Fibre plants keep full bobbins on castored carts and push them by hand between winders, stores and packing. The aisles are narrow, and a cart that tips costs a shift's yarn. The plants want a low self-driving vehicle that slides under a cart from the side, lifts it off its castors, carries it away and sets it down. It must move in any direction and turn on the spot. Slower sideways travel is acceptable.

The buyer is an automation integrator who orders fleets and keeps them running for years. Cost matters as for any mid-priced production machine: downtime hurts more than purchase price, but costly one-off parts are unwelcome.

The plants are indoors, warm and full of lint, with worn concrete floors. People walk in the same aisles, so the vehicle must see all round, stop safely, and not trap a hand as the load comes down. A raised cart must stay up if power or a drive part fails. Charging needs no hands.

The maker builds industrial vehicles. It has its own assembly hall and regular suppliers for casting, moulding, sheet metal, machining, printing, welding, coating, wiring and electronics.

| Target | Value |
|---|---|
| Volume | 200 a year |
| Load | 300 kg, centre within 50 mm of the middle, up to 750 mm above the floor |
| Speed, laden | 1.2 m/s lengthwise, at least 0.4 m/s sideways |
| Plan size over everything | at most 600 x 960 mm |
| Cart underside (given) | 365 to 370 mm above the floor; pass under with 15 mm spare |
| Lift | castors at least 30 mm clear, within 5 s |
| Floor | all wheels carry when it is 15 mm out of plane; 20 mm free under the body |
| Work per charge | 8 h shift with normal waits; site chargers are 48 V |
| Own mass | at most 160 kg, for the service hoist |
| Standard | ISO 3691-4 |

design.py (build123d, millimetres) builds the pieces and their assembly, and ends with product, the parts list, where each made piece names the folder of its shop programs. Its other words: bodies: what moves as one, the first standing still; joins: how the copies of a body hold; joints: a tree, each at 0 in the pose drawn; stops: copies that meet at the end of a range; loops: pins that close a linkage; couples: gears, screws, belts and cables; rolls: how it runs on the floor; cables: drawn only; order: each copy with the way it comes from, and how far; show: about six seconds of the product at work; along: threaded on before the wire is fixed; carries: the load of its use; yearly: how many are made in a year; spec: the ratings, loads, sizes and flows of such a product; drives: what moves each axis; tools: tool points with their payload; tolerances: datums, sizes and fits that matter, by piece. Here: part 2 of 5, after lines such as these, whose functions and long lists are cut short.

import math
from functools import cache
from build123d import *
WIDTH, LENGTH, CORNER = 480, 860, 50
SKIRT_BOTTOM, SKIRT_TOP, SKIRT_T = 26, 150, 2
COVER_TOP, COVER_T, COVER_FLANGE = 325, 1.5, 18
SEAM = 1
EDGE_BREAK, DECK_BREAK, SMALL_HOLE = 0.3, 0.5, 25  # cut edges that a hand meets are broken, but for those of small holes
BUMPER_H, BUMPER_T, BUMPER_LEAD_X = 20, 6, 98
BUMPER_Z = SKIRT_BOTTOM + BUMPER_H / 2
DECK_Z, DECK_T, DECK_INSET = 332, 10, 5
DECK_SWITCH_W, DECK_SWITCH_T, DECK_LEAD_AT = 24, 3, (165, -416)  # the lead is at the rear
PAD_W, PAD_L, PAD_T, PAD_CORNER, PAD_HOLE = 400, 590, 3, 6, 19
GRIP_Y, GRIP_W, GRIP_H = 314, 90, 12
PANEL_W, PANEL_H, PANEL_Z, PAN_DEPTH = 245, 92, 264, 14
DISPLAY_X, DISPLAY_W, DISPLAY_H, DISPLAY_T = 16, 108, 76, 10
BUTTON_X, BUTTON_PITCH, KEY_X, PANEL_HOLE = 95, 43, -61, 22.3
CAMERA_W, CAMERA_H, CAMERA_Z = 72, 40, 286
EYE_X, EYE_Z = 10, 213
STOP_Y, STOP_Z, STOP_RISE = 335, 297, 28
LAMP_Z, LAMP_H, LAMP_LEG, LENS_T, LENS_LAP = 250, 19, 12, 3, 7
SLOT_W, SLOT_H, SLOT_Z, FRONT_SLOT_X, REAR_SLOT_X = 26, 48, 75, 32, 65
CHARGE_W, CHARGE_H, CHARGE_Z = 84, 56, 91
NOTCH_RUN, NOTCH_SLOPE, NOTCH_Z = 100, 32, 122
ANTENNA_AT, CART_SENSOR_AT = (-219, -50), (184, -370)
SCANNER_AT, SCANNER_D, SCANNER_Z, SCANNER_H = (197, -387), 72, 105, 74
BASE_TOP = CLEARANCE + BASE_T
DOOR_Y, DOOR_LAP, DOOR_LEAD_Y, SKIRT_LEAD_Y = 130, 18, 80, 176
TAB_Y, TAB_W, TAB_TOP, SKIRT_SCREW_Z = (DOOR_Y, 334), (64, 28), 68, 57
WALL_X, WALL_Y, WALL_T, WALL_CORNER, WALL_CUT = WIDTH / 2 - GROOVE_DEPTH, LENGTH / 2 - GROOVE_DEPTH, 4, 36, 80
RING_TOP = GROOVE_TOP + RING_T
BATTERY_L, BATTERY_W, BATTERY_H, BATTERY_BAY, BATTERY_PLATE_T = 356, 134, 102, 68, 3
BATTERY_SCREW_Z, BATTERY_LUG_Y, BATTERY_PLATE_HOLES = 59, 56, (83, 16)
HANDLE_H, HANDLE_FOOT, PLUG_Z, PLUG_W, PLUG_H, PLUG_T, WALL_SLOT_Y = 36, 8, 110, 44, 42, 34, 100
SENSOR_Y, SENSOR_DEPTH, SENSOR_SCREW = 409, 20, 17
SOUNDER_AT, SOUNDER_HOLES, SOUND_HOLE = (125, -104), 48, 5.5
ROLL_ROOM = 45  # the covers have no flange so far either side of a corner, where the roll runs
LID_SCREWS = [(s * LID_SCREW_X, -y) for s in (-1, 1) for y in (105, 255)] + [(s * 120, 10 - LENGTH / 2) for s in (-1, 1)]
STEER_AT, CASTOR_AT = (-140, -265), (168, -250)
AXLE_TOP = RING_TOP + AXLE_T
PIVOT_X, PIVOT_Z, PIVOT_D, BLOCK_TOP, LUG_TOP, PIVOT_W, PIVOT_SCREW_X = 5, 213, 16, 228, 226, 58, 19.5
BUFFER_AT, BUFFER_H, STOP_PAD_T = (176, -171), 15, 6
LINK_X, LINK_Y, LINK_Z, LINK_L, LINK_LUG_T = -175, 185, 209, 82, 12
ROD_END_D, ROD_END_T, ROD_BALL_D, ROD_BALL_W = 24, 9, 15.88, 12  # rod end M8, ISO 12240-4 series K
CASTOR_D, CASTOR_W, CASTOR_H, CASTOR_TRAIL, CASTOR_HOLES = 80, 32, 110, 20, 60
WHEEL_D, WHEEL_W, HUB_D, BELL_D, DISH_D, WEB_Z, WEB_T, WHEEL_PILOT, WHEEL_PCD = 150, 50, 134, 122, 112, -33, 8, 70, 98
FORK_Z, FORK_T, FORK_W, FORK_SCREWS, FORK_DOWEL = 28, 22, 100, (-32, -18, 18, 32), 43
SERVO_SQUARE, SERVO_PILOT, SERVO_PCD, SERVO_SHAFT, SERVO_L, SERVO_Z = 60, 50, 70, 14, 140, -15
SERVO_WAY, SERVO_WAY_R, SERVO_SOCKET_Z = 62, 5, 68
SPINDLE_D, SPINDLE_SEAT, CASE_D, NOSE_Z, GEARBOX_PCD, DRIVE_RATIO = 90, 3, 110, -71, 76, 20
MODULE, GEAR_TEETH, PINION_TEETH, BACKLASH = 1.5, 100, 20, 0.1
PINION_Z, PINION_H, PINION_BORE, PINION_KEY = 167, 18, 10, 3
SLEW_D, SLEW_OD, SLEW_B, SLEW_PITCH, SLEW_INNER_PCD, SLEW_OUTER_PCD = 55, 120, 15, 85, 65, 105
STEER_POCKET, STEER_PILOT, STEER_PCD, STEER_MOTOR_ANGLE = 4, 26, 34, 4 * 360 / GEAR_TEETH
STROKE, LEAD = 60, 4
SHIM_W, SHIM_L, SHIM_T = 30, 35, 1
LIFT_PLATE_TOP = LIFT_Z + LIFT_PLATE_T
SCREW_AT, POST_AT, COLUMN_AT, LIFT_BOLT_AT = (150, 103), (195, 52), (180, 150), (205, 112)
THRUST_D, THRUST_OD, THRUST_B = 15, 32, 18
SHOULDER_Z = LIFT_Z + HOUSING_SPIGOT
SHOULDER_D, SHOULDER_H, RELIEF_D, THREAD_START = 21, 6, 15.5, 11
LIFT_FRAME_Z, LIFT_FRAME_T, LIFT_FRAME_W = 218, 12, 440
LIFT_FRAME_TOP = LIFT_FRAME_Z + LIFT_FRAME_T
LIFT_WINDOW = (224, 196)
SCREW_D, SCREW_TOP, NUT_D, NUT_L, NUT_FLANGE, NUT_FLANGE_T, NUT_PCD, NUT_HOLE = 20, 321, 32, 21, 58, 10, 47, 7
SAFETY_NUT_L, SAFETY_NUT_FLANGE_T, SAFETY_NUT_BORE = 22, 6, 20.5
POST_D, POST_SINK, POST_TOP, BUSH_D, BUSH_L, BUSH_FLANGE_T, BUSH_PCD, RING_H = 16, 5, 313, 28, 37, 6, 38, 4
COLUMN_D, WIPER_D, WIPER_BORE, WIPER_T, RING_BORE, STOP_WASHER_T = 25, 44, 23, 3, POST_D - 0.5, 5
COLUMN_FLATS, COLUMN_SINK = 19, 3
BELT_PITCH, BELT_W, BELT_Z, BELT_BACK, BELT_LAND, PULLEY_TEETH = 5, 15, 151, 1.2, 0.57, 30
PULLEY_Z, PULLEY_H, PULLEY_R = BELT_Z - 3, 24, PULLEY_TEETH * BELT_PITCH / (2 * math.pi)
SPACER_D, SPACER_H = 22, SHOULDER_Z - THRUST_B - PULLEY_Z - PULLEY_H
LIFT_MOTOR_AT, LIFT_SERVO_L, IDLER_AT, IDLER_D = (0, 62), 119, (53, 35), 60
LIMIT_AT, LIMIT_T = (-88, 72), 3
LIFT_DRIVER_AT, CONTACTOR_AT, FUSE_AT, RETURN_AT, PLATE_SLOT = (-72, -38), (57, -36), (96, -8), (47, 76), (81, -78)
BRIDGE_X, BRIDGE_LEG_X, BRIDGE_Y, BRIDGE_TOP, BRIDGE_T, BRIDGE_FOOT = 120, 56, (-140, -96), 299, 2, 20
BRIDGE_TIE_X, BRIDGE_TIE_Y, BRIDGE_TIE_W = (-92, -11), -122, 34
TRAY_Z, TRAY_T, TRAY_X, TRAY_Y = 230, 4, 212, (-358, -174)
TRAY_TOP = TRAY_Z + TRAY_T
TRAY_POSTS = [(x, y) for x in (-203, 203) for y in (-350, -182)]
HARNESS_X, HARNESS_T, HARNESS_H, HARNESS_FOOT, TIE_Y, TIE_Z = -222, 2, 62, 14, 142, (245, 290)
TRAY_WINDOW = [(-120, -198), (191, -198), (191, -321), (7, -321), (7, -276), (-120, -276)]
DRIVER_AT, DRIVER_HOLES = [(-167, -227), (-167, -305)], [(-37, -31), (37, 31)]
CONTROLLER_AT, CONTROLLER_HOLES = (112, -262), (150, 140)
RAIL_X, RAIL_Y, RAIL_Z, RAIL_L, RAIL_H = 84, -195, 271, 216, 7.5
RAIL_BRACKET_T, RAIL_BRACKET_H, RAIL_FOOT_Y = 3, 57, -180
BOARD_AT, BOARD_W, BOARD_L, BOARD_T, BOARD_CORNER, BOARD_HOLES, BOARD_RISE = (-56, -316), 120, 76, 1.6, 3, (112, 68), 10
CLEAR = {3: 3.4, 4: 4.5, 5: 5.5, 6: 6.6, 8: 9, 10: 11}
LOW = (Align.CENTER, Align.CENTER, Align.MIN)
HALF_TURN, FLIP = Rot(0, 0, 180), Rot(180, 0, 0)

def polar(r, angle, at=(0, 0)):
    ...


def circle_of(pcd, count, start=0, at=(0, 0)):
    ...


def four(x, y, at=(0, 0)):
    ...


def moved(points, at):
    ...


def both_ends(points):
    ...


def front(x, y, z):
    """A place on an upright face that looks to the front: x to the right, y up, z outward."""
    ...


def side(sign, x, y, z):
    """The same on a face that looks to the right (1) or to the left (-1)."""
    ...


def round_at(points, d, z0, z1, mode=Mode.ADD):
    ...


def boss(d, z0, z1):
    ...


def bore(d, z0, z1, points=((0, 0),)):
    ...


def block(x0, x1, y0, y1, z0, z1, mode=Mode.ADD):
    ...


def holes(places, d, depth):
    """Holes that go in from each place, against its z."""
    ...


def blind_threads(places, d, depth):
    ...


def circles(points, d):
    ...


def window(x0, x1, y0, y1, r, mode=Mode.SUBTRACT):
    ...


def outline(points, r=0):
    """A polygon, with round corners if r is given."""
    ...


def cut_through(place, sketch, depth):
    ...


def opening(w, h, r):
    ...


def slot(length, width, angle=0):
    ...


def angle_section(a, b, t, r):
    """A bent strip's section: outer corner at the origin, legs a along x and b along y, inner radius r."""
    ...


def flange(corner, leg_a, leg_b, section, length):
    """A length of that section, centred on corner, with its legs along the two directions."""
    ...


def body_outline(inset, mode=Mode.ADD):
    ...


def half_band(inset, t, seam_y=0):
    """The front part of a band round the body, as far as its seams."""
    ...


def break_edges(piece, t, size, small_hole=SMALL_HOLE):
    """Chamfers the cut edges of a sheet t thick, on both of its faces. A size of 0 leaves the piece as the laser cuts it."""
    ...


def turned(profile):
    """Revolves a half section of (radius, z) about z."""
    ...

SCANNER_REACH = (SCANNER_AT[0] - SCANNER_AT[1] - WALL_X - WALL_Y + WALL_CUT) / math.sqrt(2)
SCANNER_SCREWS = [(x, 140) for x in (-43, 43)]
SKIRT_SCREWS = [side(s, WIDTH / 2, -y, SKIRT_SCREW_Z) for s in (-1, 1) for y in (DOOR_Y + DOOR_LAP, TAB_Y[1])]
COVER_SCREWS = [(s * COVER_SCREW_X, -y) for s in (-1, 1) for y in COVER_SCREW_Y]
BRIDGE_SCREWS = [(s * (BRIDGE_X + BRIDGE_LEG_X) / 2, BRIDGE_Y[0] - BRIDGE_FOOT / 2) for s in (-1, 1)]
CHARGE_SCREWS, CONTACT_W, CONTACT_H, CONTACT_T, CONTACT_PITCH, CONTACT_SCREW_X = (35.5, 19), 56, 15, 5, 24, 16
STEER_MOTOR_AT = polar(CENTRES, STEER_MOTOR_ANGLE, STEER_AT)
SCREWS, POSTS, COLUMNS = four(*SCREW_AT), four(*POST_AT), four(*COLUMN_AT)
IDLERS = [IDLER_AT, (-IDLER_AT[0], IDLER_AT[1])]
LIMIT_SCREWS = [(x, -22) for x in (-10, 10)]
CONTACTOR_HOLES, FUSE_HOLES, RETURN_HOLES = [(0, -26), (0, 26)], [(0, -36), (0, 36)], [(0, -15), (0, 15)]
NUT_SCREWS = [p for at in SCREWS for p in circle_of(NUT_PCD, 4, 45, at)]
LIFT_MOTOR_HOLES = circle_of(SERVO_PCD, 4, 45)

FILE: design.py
@cache
def make_lift_frame():
    """Aluminium like the lift plate and the deck, so that warmth does not bind the guides."""
    x, y = LIFT_FRAME_W / 2, COLUMN_AT[1] + 14
    quarter = [(x, 80), (COLUMN_AT[0] + 17, 92), (COLUMN_AT[0] + 17, y), (COLUMN_AT[0] - 24, y), (SCREW_AT[0] - 28, 132)]
    half = [(a, -b) for a, b in quarter[::-1]] + quarter
    with BuildPart() as frame:
        with BuildSketch():
            add(outline(half + [(-a, -b) for a, b in half], 10))
            RectangleRounded(*LIFT_WINDOW, 10, mode=Mode.SUBTRACT)
            for s in (-1, 1):
                window(s * 130, s * 164, -58, 58, 12)
            circles(SCREWS, NUT_D + 2)
            circles(POSTS, BUSH_D)
            circles(NUT_SCREWS, NUT_HOLE)  # each nut floats by 0.5, and finds its screw before it is tightened from above
            circles([p for at in POSTS for p in circle_of(BUSH_PCD, 4, 45, at)], 4)
            circles(COLUMNS, CLEAR[8])
        extrude(amount=LIFT_FRAME_T)
        for at in COLUMNS:  # these pockets place the columns, and keep them from turning
            cut_through(Pos(*at, LIFT_FRAME_T), opening(COLUMN_D + 0.2, COLUMN_FLATS + 0.2, 4.5), COLUMN_SINK)
    return frame.part


POST_L, COLUMN_L = POST_TOP - LIFT_PLATE_TOP + POST_SINK, DECK_Z - LIFT_FRAME_TOP + COLUMN_SINK


@cache
def make_guide_post():
    with BuildPart() as post:
        boss(POST_D - 0.02, 0, POST_L)
        chamfer(post.edges().filter_by(GeomType.CIRCLE), 0.7)
        blind_threads([FLIP, Pos(0, 0, POST_L)], 6, 14)
    return post.part


@cache
def make_column():
    """With the deck screws out, the upper threads take M8 eye bolts for hoisting the robot."""
    with BuildPart() as column:
        boss(COLUMN_D, 0, COLUMN_L)
        chamfer(column.edges().filter_by(GeomType.CIRCLE), 1)
        blind_threads([FLIP, Pos(0, 0, COLUMN_L)], 8, 23)
        for s in (-1, 1):
            block(-COLUMN_D, COLUMN_D, s * COLUMN_FLATS / 2, s * COLUMN_D, 0, COLUMN_SINK + 0.5, Mode.SUBTRACT)
    return column.part


@cache
def make_pulley_spacer():
    """Passes the lock nut's clamp from the pulley's hub to the bearings' inner rings."""
    with BuildPart() as spacer:
        boss(SPACER_D, 0, SPACER_H)
        bore(THRUST_D + 0.5, 0, SPACER_H)
    return spacer.part


COLLAR_H = LIFT_FRAME_Z - BUSH_FLANGE_T - RING_H - LIFT_PLATE_TOP


@cache
def make_post_collar():
    with BuildPart() as collar:
        boss(BUSH_D, 0, COLLAR_H)
        bore(POST_D + 0.5, 0, COLLAR_H)
    return collar.part


@cache
def make_stop_washer():
    """Backs the upper buffer against the drive's peak force."""
    with BuildPart() as stop:
        boss(BUSH_D, 0, STOP_WASHER_T)
        bore(CLEAR[6], 0, STOP_WASHER_T)
    return stop.part


@cache
def make_buffer_ring():
    with BuildPart() as ring:
        boss(BUSH_D, 0, RING_H)
        bore(RING_BORE, 0, RING_H)  # it grips the post
    return ring.part


@cache
def make_wiper():
    with BuildPart() as wiper:
        boss(WIPER_D, -WIPER_T, 0)
        bore(WIPER_BORE, -WIPER_T, 0)  # the felt presses on the column
    return wiper.part


@cache
def make_limit_bracket():
    """Both switches set up and down in their slots, and in and out by their nuts."""
    low = LIFT_FRAME_Z + LIFT_FRAME_T / 2 - LIFT_PLATE_TOP
    with BuildPart() as bracket:
        flange((0, 0, 0), (0, -1, 0), (0, 0, 1), angle_section(32, low + STROKE + 16, LIMIT_T, LIMIT_T), 38)
        bore(CLEAR[5], 0, LIMIT_T, LIMIT_SCREWS)
        for z in (low, low + STROKE):
            cut_through(front(0, -LIMIT_T, z), slot(20, 12.5, 90), LIMIT_T)
    return bracket.part


ANTENNA_NOTCHES, ANTENNA_NOTCH = [(x + math.copysign(20, x), y) for x, y in both_ends([ANTENNA_AT])], (76, 36)


@cache
def make_deck(edge_break=DECK_BREAK):
    with BuildPart() as deck:
        with BuildSketch() as plan:
            body_outline(DECK_INSET)
            with Locations(*ANTENNA_NOTCHES):
                SlotOverall(*ANTENNA_NOTCH, mode=Mode.SUBTRACT)
            circles(both_ends([CART_SENSOR_AT]), 32)
            with Locations((0, -GRIP_Y), (0, GRIP_Y)):
                SlotOverall(GRIP_W, GRIP_H, mode=Mode.SUBTRACT)
        extrude(amount=DECK_T)
        break_edges(deck, DECK_T, edge_break)
        with Locations(*[(*at, DECK_T) for at in COLUMNS]):
            CounterSinkHole(CLEAR[8] / 2, 9, counter_sink_angle=90)
    return deck.part


@cache
def make_deck_pad():
    with BuildPart() as pad:
        with BuildSketch():
            RectangleRounded(PAD_W, PAD_L, PAD_CORNER)
            circles(COLUMNS, PAD_HOLE)
        extrude(amount=PAD_T)
    return pad.part


# ---- Covers
def skirt_band(slot_x):
    """What both skirts have: the band, the scanner's notch, two sensor slots and four screw holes."""
    extrude(Pos(0, 0, SKIRT_BOTTOM) * half_band(0, SKIRT_T, DOOR_Y), amount=SKIRT_TOP - SKIRT_BOTTOM, dir=(0, 0, 1))
    notch = lambda s: outline([(s * NOTCH_RUN, SKIRT_TOP), (s * (NOTCH_RUN - NOTCH_SLOPE), NOTCH_Z), (-s, NOTCH_Z), (-s, SKIRT_TOP)])
    cut_through(front(WIDTH / 2, -LENGTH / 2, 0), notch(-1), CORNER)
    cut_through(side(1, WIDTH / 2, -LENGTH / 2, 0), notch(1), CORNER)
    for x in (-slot_x, slot_x):
        cut_through(front(x, -LENGTH / 2, SLOT_Z), opening(SLOT_W, SLOT_H, 3), SKIRT_T)
    holes(SKIRT_SCREWS, CLEAR[6], SKIRT_T)
    holes([front(BUMPER_LEAD_X, -LENGTH / 2, BUMPER_Z), side(1, WIDTH / 2, -SKIRT_LEAD_Y, BUMPER_Z)], 6, SKIRT_T)  # for the bumper's leads


@cache
def make_front_skirt(edge_break=EDGE_BREAK):
    with BuildPart() as skirt:
        skirt_band(FRONT_SLOT_X)
        break_edges(skirt, SKIRT_T, edge_break)
    return skirt.part


@cache
def make_rear_skirt(edge_break=EDGE_BREAK):
    with BuildPart() as skirt:
        skirt_band(REAR_SLOT_X)
        cut_through(front(0, -LENGTH / 2, CHARGE_Z), opening(CHARGE_W + 3, CHARGE_H + 3, 5), SKIRT_T)
        break_edges(skirt, SKIRT_T, edge_break)
    return skirt.part


@cache
def make_side_door(edge_break=EDGE_BREAK):
    """Between the skirts: the right one opens on the battery and its plug, the left one on the equaliser's screw"""
    with BuildPart() as door:
        with BuildSketch():
            with Locations((0, SKIRT_BOTTOM)):
                Rectangle(2 * DOOR_Y - SEAM, SKIRT_TOP - SKIRT_BOTTOM, align=(Align.CENTER, Align.MIN))
            circles([(s * (DOOR_Y - DOOR_LAP), SKIRT_SCREW_Z) for s in (-1, 1)], CLEAR[6])
            circles([(-DOOR_LEAD_Y, BUMPER_Z)], 6)
        extrude(amount=-SKIRT_T)
        break_edges(door, SKIRT_T, edge_break)
    return door.part


def cover_band():
    """What both upper covers have: the band, its flanges and the lamp windows."""
    t, x, y = COVER_T, WIDTH / 2, LENGTH / 2
    extrude(Pos(0, 0, RING_TOP) * half_band(0, t), amount=COVER_TOP - RING_TOP, dir=(0, 0, 1))
    root, section = 3 * t, angle_section(COVER_FLANGE, 4 * t, t, t)
    for s in (-1, 1):  # flanges with their reliefs
        for z, up, first, last in ((RING_TOP, 1, 10, y - CORNER - ROLL_ROOM), (COVER_TOP, -1, 75, 280)):
            block(s * x, s * (x - t), t - first, -last - t, z, z + up * root, Mode.SUBTRACT)
            flange((s * x, -(first + last) / 2, z), (-s, 0, 0), (0, 0, up), section, last - first)
    span = x - CORNER - ROLL_ROOM
    block(-span - t, span + t, -y, t - y, COVER_TOP - root, COVER_TOP, Mode.SUBTRACT)
    flange((0, -y, COVER_TOP), (0, 1, 0), (0, 0, -1), section, 2 * span)
    bore(CLEAR[5] + 0.5, RING_TOP, RING_TOP + t, COVER_SCREWS)
    bore(5.4, COVER_TOP - t, COVER_TOP, LID_SCREWS)  # clinch nuts
    for s in (-1, 1):
        block(s * (x - CORNER - LAMP_LEG), s * x, -y, CORNER + LAMP_LEG - y, LAMP_Z - LAMP_H / 2, LAMP_Z + LAMP_H / 2, Mode.SUBTRACT)


@cache
def make_front_cover(edge_break=EDGE_BREAK):
    with BuildPart() as cover:
        cover_band()
        cut_through(front(0, -LENGTH / 2, PANEL_Z), opening(PANEL_W, PANEL_H, 4), COVER_T)
        break_edges(cover, COVER_T, edge_break)
    return cover.part


@cache
def make_rear_cover(edge_break=EDGE_BREAK):
    with BuildPart() as cover:
        cover_band()
        cut_through(front(0, -LENGTH / 2, CAMERA_Z), opening(CAMERA_W, CAMERA_H, 4), COVER_T)
        holes([front(x, -LENGTH / 2, EYE_Z) for x in (-EYE_X, EYE_X)], 12.3, COVER_T)
        holes([side(s, WIDTH / 2, -STOP_Y, STOP_Z) for s in (-1, 1)], PANEL_HOLE, COVER_T)
        break_edges(cover, COVER_T, edge_break)
    return cover.part


def pan(w, h):
    """A shallow tray behind a window of that size; its floor's face is z = 0."""
    t = COVER_T
    x, y, section = w / 2 + 1 + t, h / 2 + 1 + t, angle_section(4 * t, PAN_DEPTH, t, t)
    block(2.5 * t - x, x - 2.5 * t, 2.5 * t - y, y - 2.5 * t, -t, 0)
    for s in (-1, 1):
        flange((s * x, 0, -t), (-s, 0, 0), (0, 0, 1), section, 2 * y - 5 * t)
        flange((0, s * y, -t), (0, -s, 0), (0, 0, 1), section, 2 * x - 5 * t)


BUTTONS, KEY_AT, SERVICE_AT = four(BUTTON_X, BUTTON_PITCH / 2), (KEY_X, BUTTON_PITCH / 2), (KEY_X, -BUTTON_PITCH / 2)
DISPLAY_SCREWS = four(DISPLAY_W / 2 - 7, DISPLAY_H / 2 - 7)


@cache
def make_panel_pan():
    with BuildPart() as panel:
        pan(PANEL_W, PANEL_H)
        bore(PANEL_HOLE, -COVER_T, 0, [*BUTTONS, KEY_AT, SERVICE_AT])
        cut_through(Pos(DISPLAY_X, 0), opening(82, 52, 3), COVER_T)
        bore(CLEAR[3], -COVER_T, 0, moved(DISPLAY_SCREWS, (DISPLAY_X, 0)))
    return panel.part


@cache
def make_camera_pan():
    with BuildPart() as panel:
        pan(CAMERA_W, CAMERA_H)
        bore(PANEL_HOLE, -COVER_T, 0)
    return panel.part


@cache
def make_top_cover(edge_break=EDGE_BREAK):
    with BuildPart() as cover:  # under the deck
        with BuildSketch():
            body_outline(0.5)
            circles(COLUMNS, COLUMN_D + 4)
            circles(both_ends(LID_SCREWS), 5.5)
            circles(both_ends([ANTENNA_AT]), 12.3)
            circles(both_ends([CART_SENSOR_AT]), 18.3)
            circles([(-DECK_LEAD_AT[0], -DECK_LEAD_AT[1])], 8)
        extrude(amount=COVER_T)
        break_edges(cover, COVER_T, edge_break)
    return cover.part


def corner_strip(r, t, leg, h):
    """A strip of outer radius r round the origin, from +x to -y, with two straight legs."""
    plane = Plane((r, -r, -h / 2), x_dir=(0, 1, 0))
    extrude(plane * angle_section(r + leg, r + leg, t, r - t), amount=h, dir=(0, 0, 1))


@cache
def make_lamp_lens():
    with BuildPart() as lens:
        corner_strip(CORNER - COVER_T, LENS_T, LAMP_LEG + LENS_LAP, LAMP_H + 2 * LENS_LAP)
    return lens.part


SCANNER_FEET, BRACKET_T = circle_of(50, 3, 90), 3


@cache
def make_scanner_bracket():
    """The black back of the scanner's pocket, and its shelf. Its back lies on y = 0, the shelf's top on z = 0."""
    t = BRACKET_T
    with BuildPart() as bracket:
        flange((0, 0, -t), (0, -1, 0), (0, 0, 1), angle_section(18, SCANNER_H + t, t, t), 102)
        with BuildSketch(Plane.XY.offset(-t)):  # shelf
            Polygon((-51, -18), (-SCANNER_D / 2, -SCANNER_REACH), (SCANNER_D / 2, -SCANNER_REACH), (51, -18), align=None)
            with Locations((0, -SCANNER_REACH)):
                Circle(SCANNER_D / 2)
            circles(moved(SCANNER_FEET, (0, -SCANNER_REACH)), CLEAR[4])
        extrude(amount=t)
        for x, z in SCANNER_SCREWS:  # slots to level the scan plane
            cut_through(front(x, -t, z - SCANNER_Z), slot(8, CLEAR[4], 90), t)
    return bracket.part


CHARGE_T, CONTACT_SINK = SENSOR_DEPTH, 4
SLEEVE_HOLE, SLEEVE_HEAD_D, SLEEVE_HEAD_H, CABLE_LUG_T = 9, 14, 8, 1
CONTACT_SCREWS = four(CONTACT_SCREW_X, CONTACT_PITCH / 2)


@cache
def make_charge_block():
    with BuildPart() as charge:
        with BuildSketch():
            RectangleRounded(CHARGE_W, CHARGE_H, 4)
        extrude(amount=CHARGE_T)
        for y in (-CONTACT_PITCH / 2, CONTACT_PITCH / 2):
            cut_through(Pos(0, y, CHARGE_T), opening(CONTACT_W + 0.6, CONTACT_H + 0.6, 3.3), CONTACT_SINK)
        bore(SLEEVE_HOLE, 0, CHARGE_T, CONTACT_SCREWS)
        bore(CLEAR[4], 0, CHARGE_T, four(*CHARGE_SCREWS))
        bore(8, CHARGE_T - 5, CHARGE_T, four(*CHARGE_SCREWS))
    return charge.part


@cache
def make_charge_contact():
    with BuildPart() as contact:
        with BuildSketch():
            RectangleRounded(CONTACT_W, CONTACT_H, 3)
        extrude(amount=CONTACT_T)
        with Locations(*[(x, 0, CONTACT_T) for x in (-CONTACT_SCREW_X, CONTACT_SCREW_X)]):
            CounterSinkHole(CLEAR[5] / 2, 5.6, counter_sink_angle=90)
    return contact.part


@cache
def make_contact_sleeve():
    """Carries the current from contact to lug, and all of the screw's clamp: none passes through the acetal"""
    with BuildPart() as sleeve:
        boss(SLEEVE_HOLE - 0.1, 0, CHARGE_T - CONTACT_SINK)
        boss(SLEEVE_HEAD_D, -SLEEVE_HEAD_H, 0)
        bore(CLEAR[5], -SLEEVE_HEAD_H, CHARGE_T)
    return sleeve.part


# ---- Electrics
RAIL_SCREWS = (9 - RAIL_L / 2, 0, RAIL_L / 2 - 9)
RAIL_FOOT_SCREWS = [(RAIL_X + x, RAIL_FOOT_Y) for x in (20 - RAIL_L / 2, 0, RAIL_L / 2 - 36)]
CONTROLLER_SCREWS = four(CONTROLLER_HOLES[0] / 2, CONTROLLER_HOLES[1] / 2)
BOARD_SCREWS = four(BOARD_HOLES[0] / 2, BOARD_HOLES[1] / 2) + [(4, -19), (4, 19)]


@cache
def make_tray():
    """One tray serves both ends, and spreads the drivers' heat. The steering motor stands in its window, and at the rear the safety controller too."""
    with BuildPart() as tray:
        with BuildSketch():
            window(-TRAY_X, TRAY_X, *TRAY_Y, 5, Mode.ADD)
            add(outline(TRAY_WINDOW, 3), mode=Mode.SUBTRACT)
            circles(TRAY_POSTS, CLEAR[5])
            circles([p for at in DRIVER_AT for p in moved(DRIVER_HOLES, at)] + moved(CONTROLLER_SCREWS, CONTROLLER_AT) + RAIL_FOOT_SCREWS, 4)
            circles(moved(BOARD_SCREWS, BOARD_AT), 3)
        extrude(amount=TRAY_T)
    return tray.part


@cache
def make_rail_bracket():
    """Holds the rail on edge, so that its units lie level with their terminals towards the rear cover."""
    t = RAIL_BRACKET_T
    with BuildPart() as bracket:
        flange((RAIL_X, RAIL_Y, 0), (0, 1, 0), (0, 0, 1), angle_section(TRAY_Y[1] - RAIL_Y, RAIL_BRACKET_H, t, t), RAIL_L)
        bore(CLEAR[4], 0, t, RAIL_FOOT_SCREWS)
        holes([front(RAIL_X + x, RAIL_Y, RAIL_Z - TRAY_TOP) for x in RAIL_SCREWS], 4, t)
    return bracket.part


@cache
def make_harness_rail():
    """Stands on both trays, carries the trunk cables and keeps them off the moving lift frame."""
    (x, y), t, outer = TRAY_POSTS[1], HARNESS_T, HARNESS_X - HARNESS_T
    end, face = HARNESS_FOOT / 2 - y, lambda y, z: side(-1, -outer, y, z - TRAY_TOP)
    with BuildPart() as rail:
        block(outer, HARNESS_X, -end, end, 3 * t, HARNESS_H)
        for s in (-1, 1):
            flange((outer, s * y, 0), (1, 0, 0), (0, 0, 1), angle_section(x - outer + 8, 4 * t, t, t), HARNESS_FOOT)
            for z in (TIE_Z[0] - 1.5, TIE_Z[1] + 1.5):  # slots for the ties
                cut_through(face(s * TIE_Y, z), opening(6, 3, 1), t)
        cut_through(face(-167, 253), opening(32, 16, 5), t)  # the controller's two trunks come through here
        bore(CLEAR[5], 0, t, [(x, y), (x, -y)])
    return rail.part


@cache
def make_cable_bridge():
    """Stands on the top ring, and roofs the lift frame's cross bar above its stroke. Every cable to the lift plate lies on it."""
    (back, edge), t, top = BRIDGE_Y, BRIDGE_T, BRIDGE_TOP - RING_TOP
    with BuildPart() as bridge:
        block(-BRIDGE_X, BRIDGE_X, back + 2 * t, edge, top - t, top)
        for s in (-1, 1):
            x, w = s * (BRIDGE_X + BRIDGE_LEG_X) / 2, BRIDGE_X - BRIDGE_LEG_X
            flange((x, back, top), (0, 1, 0), (0, 0, -1), angle_section(3 * t, top / 2, t, t), w)
            flange((x, back + t, 0), (0, -1, 0), (0, 0, 1), angle_section(BRIDGE_FOOT, top / 2, t, t), w)
            for x in BRIDGE_TIE_X:  # slots for the ties
                cut_through(Pos(x + s * (BRIDGE_TIE_W / 2 + 1.5), BRIDGE_TIE_Y, top), opening(3, 6, 1), t)
        bore(CLEAR[5], 0, t, BRIDGE_SCREWS)
    return bridge.part


@cache
def make_io_board():
    with BuildPart() as board:
        with BuildSketch():
            RectangleRounded(BOARD_W, BOARD_L, BOARD_CORNER)
            circles(BOARD_SCREWS, 3.2)
        extrude(amount=BOARD_T)
    return board.part


# ---- Standard parts
CAP_HEAD, KEY_SIZE = {3: 5.5, 4: 7, 5: 8.5, 6: 10, 8: 13}, {3: 2.5, 4: 3, 5: 4, 6: 5, 8: 6}


def hexagon(across, z0, z1, mode=Mode.ADD):
    with BuildSketch() as sketch:
        RegularPolygon(across / 2, 6, major_radius=False)
    extrude(Pos(0, 0, z0) * sketch.sketch, amount=z1 - z0, dir=(0, 0, 1), mode=mode)


@cache
def cap_screw(d, length):
    with BuildPart() as screw:
        boss(CAP_HEAD[d], 0, d)
        boss(d, -length, 0)
        hexagon(KEY_SIZE[d], 0.45 * d, d, Mode.SUBTRACT)
    return screw.part


@cache
def button_screw(d, length):
    r, h = {3: 2.85, 4: 3.8, 5: 4.75, 6: 5.25, 8: 7}[d], 0.55 * d
    with BuildPart() as screw:
        turned([(0, -length), (d / 2, -length), (d / 2, 0), (r, 0), (r, 0.15 * h), (0.8 * r, 0.65 * h), (0.48 * r, h), (0, h)])
        hexagon({3: 2, 4: 2.5, 5: 3, 6: 4, 8: 5}[d], 0.4 * h, h, Mode.SUBTRACT)
    return screw.part


@cache
def sunk_screw(d, length):
    with BuildPart() as screw:
        turned([(0, -length), (d / 2, -length), (d / 2, -0.62 * d), (1.12 * d, 0), (0, 0)])
        hexagon(0.62 * d, -0.42 * d, 0, Mode.SUBTRACT)
    return screw.part


@cache
def nut(d, across, h):
    with BuildPart() as piece:
        hexagon(across, 0, h)
        bore(d, 0, h)
    return piece.part


@cache
def washer(d, outer, t):
    with BuildPart() as piece:
        boss(outer, 0, t)
        bore(d, 0, t)
    return piece.part


@cache
def dowel(d, length):
    with BuildPart() as pin:
        boss(d, 0, length)
        chamfer(pin.edges().filter_by(GeomType.CIRCLE), 0.1 * d)
    return pin.part


@cache
def standoff(d, across, h):
    with BuildPart() as piece:
        hexagon(across, 0, h)
        boss(d, -min(6, d + 1), 0)
        bore(d, h - 2 * d - 1, h)
    return piece.part


@cache
def lock_nut(d, across, body, h):
    with BuildPart() as piece:
        hexagon(across, 0, body)
        boss(0.94 * across, body, h)
        bore(d, 0, h)
    return piece.part


@cache
def make_clinch_nut():
    with BuildPart() as piece:
        boss(7.9, 0, 2)
        boss(5.4, -0.9, 0)
        bore(4, -0.9, 2)
    return piece.part


@cache
def make_pivot_bush():
    with BuildPart() as bush:
        boss(24, 0, 1)
        boss(PIVOT_D + 2, -16, 0)
        bore(PIVOT_D, -16, 1)
    return bush.part


@cache
def make_rocker_buffer():
    with BuildPart() as buffer:
        boss(20, 0, BUFFER_H)
        boss(6, -10, 0)
    return buffer.part


# ---- Bought units of the running gear
@cache
def make_link():
    """Two female rod ends, locked on a stud."""
    with BuildPart() as end:
        boss(12.5, -31, -ROD_END_D / 2 - 1)
        boss(ROD_END_T - 1, -ROD_END_D / 2 - 1, -ROD_END_D / 2 + 2)
        hexagon(13, -40, -31)
        Cylinder(ROD_END_D / 2, ROD_END_T, rotation=(90, 0, 0))
        Sphere(ROD_BALL_D / 2 + 0.03, mode=Mode.SUBTRACT)
    with BuildPart() as link:
        add([end.part, Pos(0, 0, -LINK_L) * FLIP * end.part])
        boss(8, 40 - LINK_L, -40)
    return link.part


@cache
def make_link_ball():
    with BuildPart() as ball:
        Sphere(ROD_BALL_D / 2)
        Box(ROD_END_D, ROD_END_D, ROD_BALL_W, mode=Mode.INTERSECT)
        bore(8, -ROD_BALL_W, ROD_BALL_W)
    return ball.part


@cache
def make_castor_plate():
    with BuildPart() as plate:
        with BuildSketch(Plane.XY.offset(CASTOR_H - 5)):
            RectangleRounded(80, 80, 8)
            circles(four(CASTOR_HOLES / 2, CASTOR_HOLES / 2), CLEAR[8])
        extrude(amount=5)
        boss(60, 99, CASTOR_H - 5)
        boss(16, 88, 99)  # king pin
        boss(26, 85, 88)
    return plate.part


@cache
def make_castor_fork():
    z, inner = CASTOR_D / 2, CASTOR_W / 2 + 1
    with BuildPart() as fork:
        boss(64, 88.1, 98.9)  # swivel head with its two ball races
        bore(16.1, 88, 99)
        cheek = outline([(-20, 90), (CASTOR_TRAIL - 12, z - 12), (CASTOR_TRAIL + 14, z - 12), (CASTOR_TRAIL + 14, z + 14), (21, 90)])
        for x in (inner, -inner - 5):
            extrude(Plane.YZ.offset(x) * cheek, amount=5, dir=(1, 0, 0))
        with Locations(side(1, 0, CASTOR_TRAIL, z)):
            Cylinder(6, 2 * inner + 12)
    return fork.part


@cache
def make_castor_wheel():
    r, w = CASTOR_D / 2, CASTOR_W / 2
    with BuildPart() as wheel:
        turned([(6.05, -w - 0.9), (14, -w - 0.9), (16, 4 - w), (28, 4 - w), (30, -w), (r - 3, -w), (r, 3 - w),
                (r, w - 3), (r - 3, w), (30, w), (28, w - 4), (16, w - 4), (14, w + 0.9), (6.05, w + 0.9)])
    return wheel.part


@cache
def make_slewing_outer_ring():
    p, c = SLEW_PITCH / 2 + 0.25, SLEW_B / 2
    with BuildPart() as ring:
        turned([(p, 0), (SLEW_OD / 2 - 0.8, 0), (SLEW_OD / 2, 0.8), (SLEW_OD / 2, SLEW_B), (p, SLEW_B), (p, c + 4.2), (p + 4.2, c), (p, c - 4.2)])
        bore(CLEAR[5], 0, SLEW_B, circle_of(SLEW_OUTER_PCD, 8, 22.5))
        bore(9.5, SLEW_B - 5.4, SLEW_B, circle_of(SLEW_OUTER_PCD, 8, 22.5))
    return ring.part


@cache
def make_slewing_inner_ring():
    p, c = SLEW_PITCH / 2, SLEW_B / 2
    with BuildPart() as ring:  # the crossed rollers are drawn as one ridge
        turned([(SLEW_D / 2, 0), (p - 0.25, 0), (p - 0.25, c - 4.2), (p + 0.15, c - 4.2), (p + 4.35, c), (p + 0.15, c + 4.2), (p - 0.25, c + 4.2), (p - 0.25, SLEW_B), (SLEW_D / 2, SLEW_B)])
        bore(5, 0, SLEW_B, circle_of(SLEW_INNER_PCD, 8, 22.5))
    return ring.part


def servo_body(square, z0, z1):
    """A square motor body whose corners are relieved for the flange screws."""
    with BuildSketch() as section:
        Rectangle(square, square)
        circles(four(square / 2 - 2, square / 2 - 2), 0.3 * square)
    extrude(Pos(0, 0, z0) * section.sketch, amount=z1 - z0, dir=(0, 0, 1))


def keyed_shaft(d, z0, z1, key, key_z0, key_z1):
    boss(d, z0, z1)
    block(0, d / 2 + 0.4 * key, -key / 2, key / 2, key_z0, key_z1)


@cache
def make_drive_motor():
    with BuildPart() as motor:
        extrude(opening(SERVO_SQUARE, SERVO_SQUARE, 4), amount=7)
        servo_body(SERVO_SQUARE, 7, SERVO_L - 16)
        boss(56, SERVO_L - 16, SERVO_L)  # encoder cap
        boss(SERVO_PILOT - 0.02, -3, 0)
        bore(CLEAR[5], 0, 7, circle_of(SERVO_PCD, 4, 45))
        for x in (6, -6):  # sockets: power and brake; encoder
            block(x - 5.5, x + 5.5, SERVO_SQUARE / 2, SERVO_SQUARE / 2 + 12, SERVO_SOCKET_Z - SERVO_Z - 7, SERVO_SOCKET_Z - SERVO_Z + 7)
        bore(SERVO_SHAFT + 0.1, -3, 90)
        bore(36, 14, 62)
    return motor.part


@cache
def make_drive_rotor():
    with BuildPart() as rotor:
        keyed_shaft(SERVO_SHAFT, -30, 89, 5, -28, -8)
        boss(35, 14.1, 61.9)
    return rotor.part


BEARING_RACES = (-18, 8)  # the two rows of the output bearing are drawn as ridges

@cache
def make_gearbox_housing():
    """The spindle, with the motor's flange (pilot 50, bolt circle 70) on the floor of its pocket, and the planet carrier."""
    end = FORK_Z + SPINDLE_SEAT
    with BuildPart() as housing:
        boss(SPINDLE_D - 0.02, SERVO_Z - 12, end)
        boss(62, SERVO_Z - 35, SERVO_Z - 12)
        for z in BEARING_RACES:
            boss(100, z, z + 10)
        cut_through(Pos(0, 0, end), opening(SERVO_WAY, SERVO_WAY, SERVO_WAY_R), end - SERVO_Z)
        bore(SERVO_PILOT, SERVO_Z - 3.5, SERVO_Z)
        bore(24.1, SERVO_Z - 35, SERVO_Z)
        bore(5, SERVO_Z - 11, SERVO_Z, circle_of(SERVO_PCD, 4, 45))
        bore(6, end - 14, end, circle_of(GEARBOX_PCD, 4))
    return housing.part


@cache
def make_gearbox_output():
    """The turning case; its nose holds both planetary stages, and centres the wheel."""
    with BuildPart() as output:
        boss(CASE_D, WEB_Z, WHEEL_W / 2 - 1)
        boss(WHEEL_PILOT - 0.02, NOSE_Z, WEB_Z)
        chamfer(output.edges().sort_by(Axis.Z)[0], 3)
        bore(SPINDLE_D + 0.2, SERVO_Z - 12.2, WHEEL_W / 2)
        bore(62.1, SERVO_Z - 35.1, SERVO_Z)
        bore(10.1, NOSE_Z + 8, SERVO_Z)
        for z in BEARING_RACES:
            bore(100.1, z - 0.05, z + 10.05)
        bore(5, WEB_Z, WEB_Z + 11, circle_of(WHEEL_PCD, 8, 22.5))
    return output.part


@cache
def make_gearbox_input():
    with BuildPart() as sun:
        boss(10, NOSE_Z + 9, SERVO_Z - 35)
        boss(24, SERVO_Z - 35, SERVO_Z - 3.1)
        bore(SERVO_SHAFT, SERVO_Z - 30.5, SERVO_Z)
        block(0, SERVO_SHAFT / 2 + 2.3, -2.5, 2.5, SERVO_Z - 30.5, SERVO_Z, Mode.SUBTRACT)
    return sun.part


@cache
def make_steering_motor():
    with BuildPart() as motor:
        boss(STEER_PILOT - 0.02, -3, 0)
        boss(42, 0, 46)  # gearbox
        extrude(Pos(0, 0, 46) * opening(42, 42, 3), amount=15)
        servo_body(40, 61, 104)
        boss(38, 104, 118)  # absolute encoder
        block(-8, 8, -30, -20, 84, 100)  # socket
        bore(4, 0, 9, circle_of(STEER_PCD, 4, 45))
        bore(12.1, -3, 20)
        bore(20.1, 8, 20)
    return motor.part


@cache
def make_steering_shaft():
    top = PINION_Z + PINION_H - AXLE_TOP + STEER_POCKET
    with BuildPart() as shaft:
        keyed_shaft(PINION_BORE - 0.02, top - PINION_H + 0.5, top, PINION_KEY - 0.02, top - PINION_H + 2, top - 2)
        boss(12, top, 9)
        boss(20, 8.1, 19.9)
        bore(4, top - PINION_H, top - 6)
    return shaft.part


@cache
def threaded_sensor(d, length):
    with BuildPart() as sensor:
        boss(d - 1.4, 0, 2)
        boss(d, 2, length - 4)
        boss(d - 2, length - 4, length)
    return sensor.part


# ---- Bought units of the lift
@cache
def make_lift_shim():
    """Packed to suit under each bolt, until the lift plate lies on all four unstrained: the welded ring is not flat."""
    with BuildPart() as shim:
        extrude(opening(SHIM_W, SHIM_L, 2), amount=SHIM_T)
        cut_through(Pos(SHIM_W / 2, 0, SHIM_T), slot(SHIM_W + CLEAR[8], CLEAR[8]), SHIM_T)
    return shim.part


@cache
def make_lead_screw():
    low = PULLEY_Z - SHOULDER_Z
    with BuildPart() as screw:
        boss(SCREW_D, THREAD_START, SCREW_TOP - SHOULDER_Z)  # the thread, at its major diameter
        chamfer(screw.edges().sort_by(Axis.Z)[-1], 1)
        boss(RELIEF_D, SHOULDER_H, THREAD_START)  # run-out, at the root
        boss(SHOULDER_D, 0, SHOULDER_H)  # the collar bears on the whole face of the 7002's inner ring
        boss(THRUST_D, low + 1, 0)
        block(THRUST_D / 2 - 3, THRUST_D, -2.5, 2.5, low + 3, low + 21, Mode.SUBTRACT)  # keyseat
        boss(12, low - 8, low + 1)
    return screw.part


@cache
def make_pulley_key():
    with BuildPart() as key:
        block(THRUST_D / 2 - 3, THRUST_D / 2 + 2, -2.5, 2.5, 3, 21)
    return key.part


@cache
def make_lead_nut():
    with BuildPart() as piece:
        boss(NUT_FLANGE, -NUT_FLANGE_T, 0)
        boss(NUT_D, 0, NUT_L - NUT_FLANGE_T)
        bore(6, -NUT_FLANGE_T, 0, circle_of(NUT_PCD, 4, 45))
        bore(SCREW_D, -NUT_FLANGE_T, NUT_L)
    return piece.part


@cache
def make_safety_nut():
    """Its thread has play, and is drawn clear of the screw: it carries only when the lead nut fails. Eight holes set it in steps of 0.5."""
    with BuildPart() as piece:
        boss(NUT_FLANGE, 0, SAFETY_NUT_FLANGE_T)
        boss(NUT_D, SAFETY_NUT_FLANGE_T, SAFETY_NUT_L)
        bore(NUT_HOLE, 0, SAFETY_NUT_FLANGE_T, circle_of(NUT_PCD, 8, 45))
        bore(SAFETY_NUT_BORE, 0, SAFETY_NUT_L)
    return piece.part


@cache
def make_thrust_inner_ring():
    with BuildPart() as ring:  # the two rows of balls are drawn as ridges
        boss(21, -THRUST_B, 0)
        boss(28, -15.5, -11.5)
        boss(28, -6.5, -2.5)
        bore(THRUST_D, -THRUST_B, 0)
    return ring.part


@cache
def make_thrust_outer_ring():
    with BuildPart() as ring:
        boss(THRUST_OD, -THRUST_B, 0)
        bore(25, -THRUST_B, 0)
        bore(28.1, -15.55, -11.45)
        bore(28.1, -6.55, -2.45)
    return ring.part


@cache
def make_linear_bush():
    with BuildPart() as bush:
        boss(48, -BUSH_FLANGE_T, 0)
        boss(BUSH_D - 0.01, 0, BUSH_L - BUSH_FLANGE_T)
        bore(CLEAR[4], -BUSH_FLANGE_T, 0, circle_of(BUSH_PCD, 4, 45))
        bore(POST_D + 0.08, -BUSH_FLANGE_T, BUSH_L)
    return bush.part


@cache
def pulley(d):
    r, top = PULLEY_R - BELT_LAND, PULLEY_H
    with BuildPart() as piece:
        with BuildSketch(Plane.XY.offset(2)):
            Circle(r)
            circles(circle_of(2 * r - 1.2, PULLEY_TEETH), 3.2)
        extrude(amount=BELT_W + 2)
        boss(51, 0, 2)
        boss(51, BELT_W + 4, BELT_W + 5)
        boss(33, BELT_W + 5, top)
        bore(d, 0, top)
        block(0, d / 2 + 2.3, -2.5, 2.5, 0, top, Mode.SUBTRACT)
    return piece.part


def belt_path():
    """For each wheel in turn, anticlockwise: centre, pitch radius (negative on the belt's back), the angles at which the belt comes and goes, and its length so far."""
    idler_r = -IDLER_D / 2 - BELT_BACK
    wheels = [(SCREWS[0], PULLEY_R), (SCREWS[1], PULLEY_R), (IDLERS[0], idler_r), (LIFT_MOTOR_AT, PULLEY_R), (IDLERS[1], idler_r), (SCREWS[2], PULLEY_R), (SCREWS[3], PULLEY_R)]
    runs = []
    for (a, ra), (b, rb) in zip(wheels, wheels[1:] + wheels[:1]):
        span = math.dist(a, b)
        runs.append((math.atan2(b[1] - a[1], b[0] - a[0]) - math.asin((rb - ra) / span) - math.pi / 2, math.sqrt(span ** 2 - (rb - ra) ** 2)))
    path, so_far = [], 0
    for k, (at, r) in enumerate(wheels):
        comes, wrap = runs[k - 1][0], math.copysign(math.copysign(1, r) * (runs[k][0] - runs[k - 1][0]) % math.tau, r)
        path.append((at, r, comes, comes + wrap, so_far))
        so_far += r * wrap + runs[k][1]
    return path, so_far


BELT, BELT_LENGTH = belt_path()
BELT_TEETH = round(BELT_LENGTH / BELT_PITCH)
TOOTH_STEP = BELT_LENGTH / BELT_TEETH
PULLEY_TURN = {at: math.degrees(comes + -s % TOOTH_STEP / r) for at, r, comes, goes, s in BELT}


def on_belt(s, out):
    at, r, comes, goes, start = next(w for w in BELT[::-1] if w[4] <= s % BELT_LENGTH)
    along = s % BELT_LENGTH - start
    past = max(along - r * (goes - comes), 0)
    a = comes + (along - past) / r
    return at[0] + (r + out) * math.cos(a) - past * math.sin(a), at[1] + (r + out) * math.sin(a) + past * math.cos(a)


@cache
def make_belt():
    tooth = [(-1.4, -BELT_LAND), (-0.7, -BELT_LAND - 1.9), (0.7, -BELT_LAND - 1.9), (1.4, -BELT_LAND)]
    arcs = [[polar(r + BELT_BACK, math.degrees(a), at) for a in (comes, (comes + goes) / 2, goes)] for at, r, comes, goes, _ in BELT]
    with BuildPart() as belt:
        with BuildSketch():
            with BuildLine():
                for wrap, following in zip(arcs, arcs[1:] + arcs[:1]):
                    ThreePointArc(*wrap)
                    Line(wrap[2], following[0])
            make_face()
            add(Face(Wire.make_polygon([on_belt(k * TOOTH_STEP + u, h) for k in range(BELT_TEETH) for u, h in tooth])), mode=Mode.SUBTRACT)
        extrude(amount=BELT_W)
    return belt.part


@cache
def make_idler_stud():
    with BuildPart() as stud:
        boss(10, 0, 27)
        hexagon(19, -20, 0)
        boss(12, -42, -20)
        boss(18, -45, -42)
    return stud.part


@cache
def make_idler_roller():
    with BuildPart() as roller:
        boss(IDLER_D, -41.9, -20.1)
        bore(12.1, -42, -20)
    return roller.part


LIFT_MOTOR_AXIS = 58


@cache
def make_lift_motor():
    with BuildPart() as motor:
        boss(SERVO_PILOT - 0.02, -20, 0)
        extrude(opening(62, 62, 4), amount=8)
        bore(CLEAR[5], 0, 8, LIFT_MOTOR_HOLES)
        boss(58, 8, 28)  # planetary stage
        servo_body(SERVO_SQUARE, 28, LIFT_MOTOR_AXIS + 30)  # bevel stage
        with BuildPart(front(0, -20, LIFT_MOTOR_AXIS), mode=Mode.ADD):
            Cylinder(19, 22, align=LOW)
        with BuildPart(mode=Mode.PRIVATE) as servo:
            extrude(opening(SERVO_SQUARE, SERVO_SQUARE, 4), amount=14)
            servo_body(SERVO_SQUARE, 14, LIFT_SERVO_L - 16)
            boss(56, LIFT_SERVO_L - 16, LIFT_SERVO_L)
            block(-SERVO_SQUARE / 2 - 8, -SERVO_SQUARE / 2, -2, 22, 24, 44)  # sockets
        add(front(0, -38, LIFT_MOTOR_AXIS) * servo.part)
        bore(20.1, -20, 20)
        bore(34.1, 2, 20)
    return motor.part


@cache
def make_lift_shaft():
    low = PULLEY_Z - LIFT_PLATE_TOP
    top = low + PULLEY_H
    with BuildPart() as shaft:
        keyed_shaft(SERVO_SHAFT, low + 0.5, top, 5, low + 3, top - 3)
        boss(20, top, 3)
        boss(34, 2.1, 19.9)
        bore(5, low, low + 14)
    return shaft.part


# ---- Bought electrics
@cache
def make_battery():
    with BuildPart() as battery:
        block(WALL_X - BATTERY_L, WALL_X, -BATTERY_W / 2, BATTERY_W / 2, 0, BATTERY_H)
        fillet(battery.edges().filter_by(Axis.X), 12)
        cut_through(side(1, WALL_X, 0, PLUG_Z - BASE_TOP), plug_nose(), 12)
        holes([side(1, WALL_X, y, BATTERY_SCREW_Z - BASE_TOP) for y in (-BATTERY_LUG_Y, BATTERY_LUG_Y)], 6, 12)
    return battery.part


def plug_nose():
    """One corner is cut off as a key."""
    return outline([(-17, -14), (17, -14), (17, 8), (11, 14), (-17, 14)], 2)


@cache
def make_battery_plug():
    with BuildPart() as plug:
        extrude(opening(PLUG_W, PLUG_H, 2), amount=PLUG_T)
        extrude(plug_nose(), amount=11, dir=(0, 0, -1))
    return plug.part


@cache
def make_battery_handle():
    x = BATTERY_LUG_Y
    with BuildPart() as handle:
        extrude(Plane.XZ * outline([(-x - 9, 0), (9 - x, 0), (9 - x, HANDLE_H - 8), (x - 9, HANDLE_H - 8), (x - 9, 0), (x + 9, 0), (x + 9, HANDLE_H), (-x - 9, HANDLE_H)], 3), amount=10, both=True)
        bore(CLEAR[6], 0, HANDLE_H, [(-x, 0), (x, 0)])
        bore(11, HANDLE_FOOT, HANDLE_H, [(-x, 0), (x, 0)])
    return handle.part


@cache
def make_cable_lug():
    with BuildPart() as lug:
        boss(10, 0, CABLE_LUG_T)
        block(0, 12, -3, 3, 0, CABLE_LUG_T)
        bore(5.3, 0, CABLE_LUG_T)
        with Locations(side(1, 10, 0, 3.5)):
            Cylinder(3.4, 10, align=LOW)
    return lug.part


DRIVER_H, DRIVER_SOCKETS = 36, {"motor": (18, 6), "encoder": (18, -10), "supply": (-12, 16), "link": (-12, -18), "input": (18, -26), "safety": (18, 28)}


@cache
def make_driver():
    with BuildPart() as driver:
        extrude(opening(86, 74, 3), amount=3)
        block(-30, 30, -37, 37, 3, DRIVER_H - 6)
        for y in (-18, -9, 0, 9, 18):  # fins
            block(-42, 42, y - 1, y + 1, 3, 24)
        for x, y in DRIVER_SOCKETS.values():
            block(x - 8, x + 8, y - 6, y + 6, DRIVER_H - 6, DRIVER_H)
        bore(CLEAR[4], 0, 3, DRIVER_HOLES)
    return driver.part


@cache
def make_controller():
    with BuildPart() as controller:
        extrude(opening(164, 152, 4), amount=2)
        extrude(opening(164, 126, 4), amount=40)
        for x in range(-72, 73, 12):  # fins
            block(x - 1.5, x + 1.5, -60, 60, 40, 48)
        for x in (-50, -25, 0, 25):  # sockets
            for y in (-63, 63):
                block(x - 8, x + 8, y - 4, y + 4, 18, 32)
        bore(CLEAR[4], 0, 2, CONTROLLER_SCREWS)
    return controller.part


@cache
def make_rail():
    """Top-hat rail EN 60715, 35 x 7.5."""
    half = [(13.5, 0), (13.5, RAIL_H - 1), (17.5, RAIL_H - 1), (17.5, RAIL_H), (12.5, RAIL_H), (12.5, 1)]
    with BuildPart() as rail:
        extrude(Plane.XZ * outline(half + [(-x, z) for x, z in half[::-1]]), amount=RAIL_L / 2, both=True)
        bore(CLEAR[4], 0, 1, [(0, y) for y in RAIL_SCREWS])
    return rail.part


@cache
def rail_unit(modules, module_w, height, depth):
    width, face = modules * module_w, RAIL_H + depth
    with BuildPart() as unit:
        block(-height / 2, height / 2, -width / 2, width / 2, RAIL_H - 3, face)
        for k in range(1, modules):
            block(-height / 2, height / 2, k * module_w - width / 2 - 0.4, k * module_w - width / 2 + 0.4, face - 1, face, Mode.SUBTRACT)
        block(-15, 15, -width / 2, width / 2, 0, RAIL_H, Mode.SUBTRACT)
        block(-17.5, 17.5, -width / 2, width / 2, RAIL_H - 1, RAIL_H, Mode.SUBTRACT)  # its clip grips the rail's lips
    return unit.part


@cache
def make_contactor():
    with BuildPart() as contactor:
        with BuildSketch():
            SlotOverall(64, 16, rotation=90)
            circles(CONTACTOR_HOLES, CLEAR[4])
        extrude(amount=4)
        boss(40, 0, 50)
        round_at([(0, -9), (0, 9)], 9, 50, 58)
    return contactor.part


@cache
def make_fuse():
    with BuildPart() as fuse:
        extrude(opening(26, 84, 4), amount=4)
        extrude(opening(26, 58, 4), amount=26)
        round_at([(0, -18), (0, 18)], 9, 26, 34)
        bore(CLEAR[4], 0, 4, FUSE_HOLES)
    return fuse.part


@cache
def make_return_post():
    with BuildPart() as post:
        with BuildSketch():
            SlotOverall(42, 18, rotation=90)
            circles(RETURN_HOLES, CLEAR[4])
        extrude(amount=4)
        boss(20, 0, 24)
        boss(9, 24, 34)
    return post.part


@cache
def flanged_unit(foot, body, h, *screws):
    with BuildPart() as unit:
        extrude(opening(*foot, 3), amount=4)
        extrude(opening(*body, 3), amount=h)
        bore(CLEAR[4], 0, 4, screws)
    return unit.part


@cache
def grommet(t, length, width):
    with BuildPart() as strip:
        extrude(slot(length, width), amount=t)
        for z in (-1.5, t):
            extrude(Pos(0, 0, z) * slot(length + 5, width + 5), amount=1.5)
        cut_through(Pos(0, 0, t + 1.5), slot(length - 3, width - 3), t + 3)
    return strip.part


@cache
def cable_tie(width, depth):
    far = -depth
    with BuildPart() as tie:  # pulled tight round a row of cables and the sheet under them
        block(far - 1.2, 1.2, -1.8, 1.8, -1.2, width + 1.2)
        block(far, 0, -1.8, 1.8, 0, width, Mode.SUBTRACT)
        block(far - 1.2, far + 3.8, -3, 3, width + 1.2, width + 5.2)
    return tie.part


@cache
def make_cable_clip():
    with BuildPart() as clip:
        extrude(opening(16, 16, 2), amount=1.5)
        block(-4, 4, -3.5, 3.5, 1.5, 8)
        holes([side(1, 4, 0, 4.5)], 3, 8)
    return clip.part


@cache
def make_sounder():
    with BuildPart() as sounder:
        extrude(opening(60, 60, 6), amount=4)
        turned([(0, 4), (27, 4), (20, 20), (20, 32), (0, 32)])
        bore(46, 0, 3)
        bore(CLEAR[4], 0, 4, four(SOUNDER_HOLES / 2, SOUNDER_HOLES / 2))
    return sounder.part


SCANNER_BASE = 44


@cache
def make_scanner():
    with BuildPart() as scanner:
        boss(SCANNER_D, 0, SCANNER_BASE)
        block(-26, 26, 0, SCANNER_D / 2 + 6, 0, SCANNER_BASE)
        bore(4, 0, 8, SCANNER_FEET)
    return scanner.part


@cache
def make_scanner_window():
    r = SCANNER_D / 2
    with BuildPart() as optics:
        turned([(0, SCANNER_BASE), (r - 7, SCANNER_BASE), (r - 1, SCANNER_H - 6), (r, SCANNER_H - 6), (r, SCANNER_H - 1), (r - 1, SCANNER_H), (0, SCANNER_H)])
    return optics.part


@cache
def make_photo_sensor():
    with BuildPart() as sensor:
        extrude(opening(SLOT_W - 3, SLOT_H - 3, 2), amount=SENSOR_DEPTH)
        bore(10, SENSOR_DEPTH - 0.8, SENSOR_DEPTH, [(0, -6), (0, 6)])  # sender and receiver
        bore(CLEAR[3], 0, SENSOR_DEPTH, [(0, -SENSOR_SCREW), (0, SENSOR_SCREW)])
        bore(6.2, SENSOR_DEPTH - 4, SENSOR_DEPTH, [(0, -SENSOR_SCREW), (0, SENSOR_SCREW)])
    return sensor.part


@cache
def make_bumper():
    with BuildPart() as bumper:
        extrude(half_band(-BUMPER_T, BUMPER_T, DOOR_Y), amount=BUMPER_H, dir=(0, 0, 1))
        outer = [e for e in bumper.edges().filter_by(Plane.XY) if e.length > 20 and (abs(e.center().X) > WIDTH / 2 + 1 or e.center().Y < -LENGTH / 2 - 1 or (e.geom_type == GeomType.CIRCLE and e.radius > CORNER + 1))]
        fillet(outer, BUMPER_T - 2)
    return bumper.part


@cache
def make_deck_switch():
    """Lies under the whole edge of the deck: whatever is in the gap presses on it"""
    with BuildPart() as mat:
        with BuildSketch():
            body_outline(1)
            body_outline(1 + DECK_SWITCH_W, Mode.SUBTRACT)
            with Locations(*both_ends([ANTENNA_AT])):
                Circle(ANTENNA_NOTCH[1] / 2 + DECK_SWITCH_W - 2)
            body_outline(1, Mode.INTERSECT)
            with Locations(*ANTENNA_NOTCHES):
                SlotOverall(ANTENNA_NOTCH[0] - 4, ANTENNA_NOTCH[1] - 4, mode=Mode.SUBTRACT)
            circles(both_ends(LID_SCREWS), 10)
        extrude(amount=DECK_SWITCH_T)
    return mat.part


@cache
def make_door_bumper():
    with BuildPart() as bumper:
        Box(2 * DOOR_Y - SEAM, BUMPER_H, BUMPER_T, align=LOW)
        fillet(bumper.edges().filter_by(Axis.X).group_by(Axis.Z)[-1], BUMPER_T - 2)
    return bumper.part


@cache
def make_lamp():
    with BuildPart() as lamp:
        corner_strip(CORNER - COVER_T - LENS_T, 4, LAMP_LEG, 12)
    return lamp.part


@cache
def make_display():
    with BuildPart() as display:
        extrude(opening(DISPLAY_W, DISPLAY_H, 5), amount=DISPLAY_T)
        extrude(opening(80, 50, 3), amount=-22)
        block(-45, 45, -29, 29, DISPLAY_T - 1.5, DISPLAY_T, Mode.SUBTRACT)
        bore(3, 0, 6, DISPLAY_SCREWS)
    return display.part


@cache
def make_screen():
    with BuildPart() as screen:
        block(-45, 45, -29, 29, DISPLAY_T - 1.5, DISPLAY_T - 0.5)
    return screen.part


@cache
def panel_unit(bezel, rise, d, deep, face):
    """A round unit for one panel hole: bezel on z = 0, threaded barrel behind, a fine groove round the face."""
    r = bezel / 2
    with BuildPart() as unit:
        turned([(0, -deep), (d / 2 - 2, -deep), (d / 2 - 2, 4 - deep), (d / 2, 4 - deep), (d / 2, 0), (r, 0), (r, rise - 1), (r - 1, rise), (0, rise)])
        with Locations((0, 0, rise)):
            Torus(face / 2, 0.5, mode=Mode.SUBTRACT)
    return unit.part


@cache
def make_key_switch():
    with BuildPart() as switch:
        add(panel_unit(28, 8, 22, 30, 18))
        block(-1.2, 1.2, -5, 5, 3, 8, Mode.SUBTRACT)
    return switch.part


@cache
def make_stop_body():
    with BuildPart() as body:
        boss(34, 0, 9)
        fillet(body.edges().group_by(Axis.Z)[-1], 1.2)
        boss(22, -13, 0)
        bore(18.3, 2, 9)
    return body.part


@cache
def make_stop_head():
    with BuildPart() as head:
        boss(40, 14, STOP_RISE)
        fillet(head.edges().group_by(Axis.Z)[-1], 7)
        fillet(head.edges().group_by(Axis.Z)[0], 1.5)
        boss(18.2, 7, 14)
    return head.part


@cache
def make_stop_contacts():
    with BuildPart() as contacts:
        extrude(Pos(0, 0, -19) * opening(29.5, 29.5, 2), amount=6)
        for y in (-5, 5):
            block(-19, 19, y - 4.8, y + 4.8, -47, -19)
    return contacts.part


# ---- Where the copies stand. Where both ends have a piece, the front's copies come first.
def ends(*places):
    return [end * at for end in (Location(), HALF_TURN) for at in places]


def rear(*places):
    return [HALF_TURN * at for at in places]


def down(points, z, frame=Location()):
    return [frame * Pos(x, y, z) for x, y in points]


def up(points, z, frame=Location()):
    return [at * FLIP for at in down(points, z, frame)]


UNIT = Pos(*STEER_AT)
WHEEL = UNIT * side(1, 0, 0, WHEEL_D / 2)
STEER_MOTOR = Pos(*STEER_MOTOR_AT, AXLE_TOP - STEER_POCKET)
PINION_TURN = Rot(0, 0, STEER_MOTOR_ANGLE + 180 / PINION_TEETH)
CASTORS = down(both_ends([CASTOR_AT]), 0)
LIFT_SCREWS = [Pos(*at) * Rot(0, 0, PULLEY_TURN[at]) for at in SCREWS]
LIFT_OUTPUT = Pos(*LIFT_MOTOR_AT) * Rot(0, 0, PULLEY_TURN[LIFT_MOTOR_AT])
LIFT_DRIVER = Pos(*LIFT_DRIVER_AT, LIFT_PLATE_TOP) * Rot(0, 0, 90)
LIMIT_Z, LIMIT_Y = [LIFT_FRAME_Z + LIFT_FRAME_T / 2 + z for z in (0, STROKE)], LIFT_WINDOW[1] / 2 - 2
BRACKET = Pos(WALL_X - WALL_CUT / 2, WALL_CUT / 2 - WALL_Y, SCANNER_Z) * Rot(0, 0, 45)
SCANNER = BRACKET * Pos(0, -SCANNER_REACH)
PANEL = front(0, PAN_DEPTH - LENGTH / 2, PANEL_Z)
CAMERA = HALF_TURN * front(0, PAN_DEPTH - LENGTH / 2, CAMERA_Z)
CHARGE = HALF_TURN * front(0, -SENSOR_Y, CHARGE_Z)
PHOTO_SENSORS = [end * front(s * x, -SENSOR_Y, SLOT_Z) for end, x in ((Location(), FRONT_SLOT_X), (HALF_TURN, REAR_SLOT_X)) for s in (-1, 1)]
EYES = rear(*[front(x, -LENGTH / 2, EYE_Z) for x in (-EYE_X, EYE_X)])
STOPS = [side(s, WIDTH / 2, STOP_Y, STOP_Z) for s in (-1, 1)]
LAMPS = ends(Pos(CORNER - WIDTH / 2, CORNER - LENGTH / 2, LAMP_Z) * Rot(0, 0, -90), Pos(WIDTH / 2 - CORNER, CORNER - LENGTH / 2, LAMP_Z))
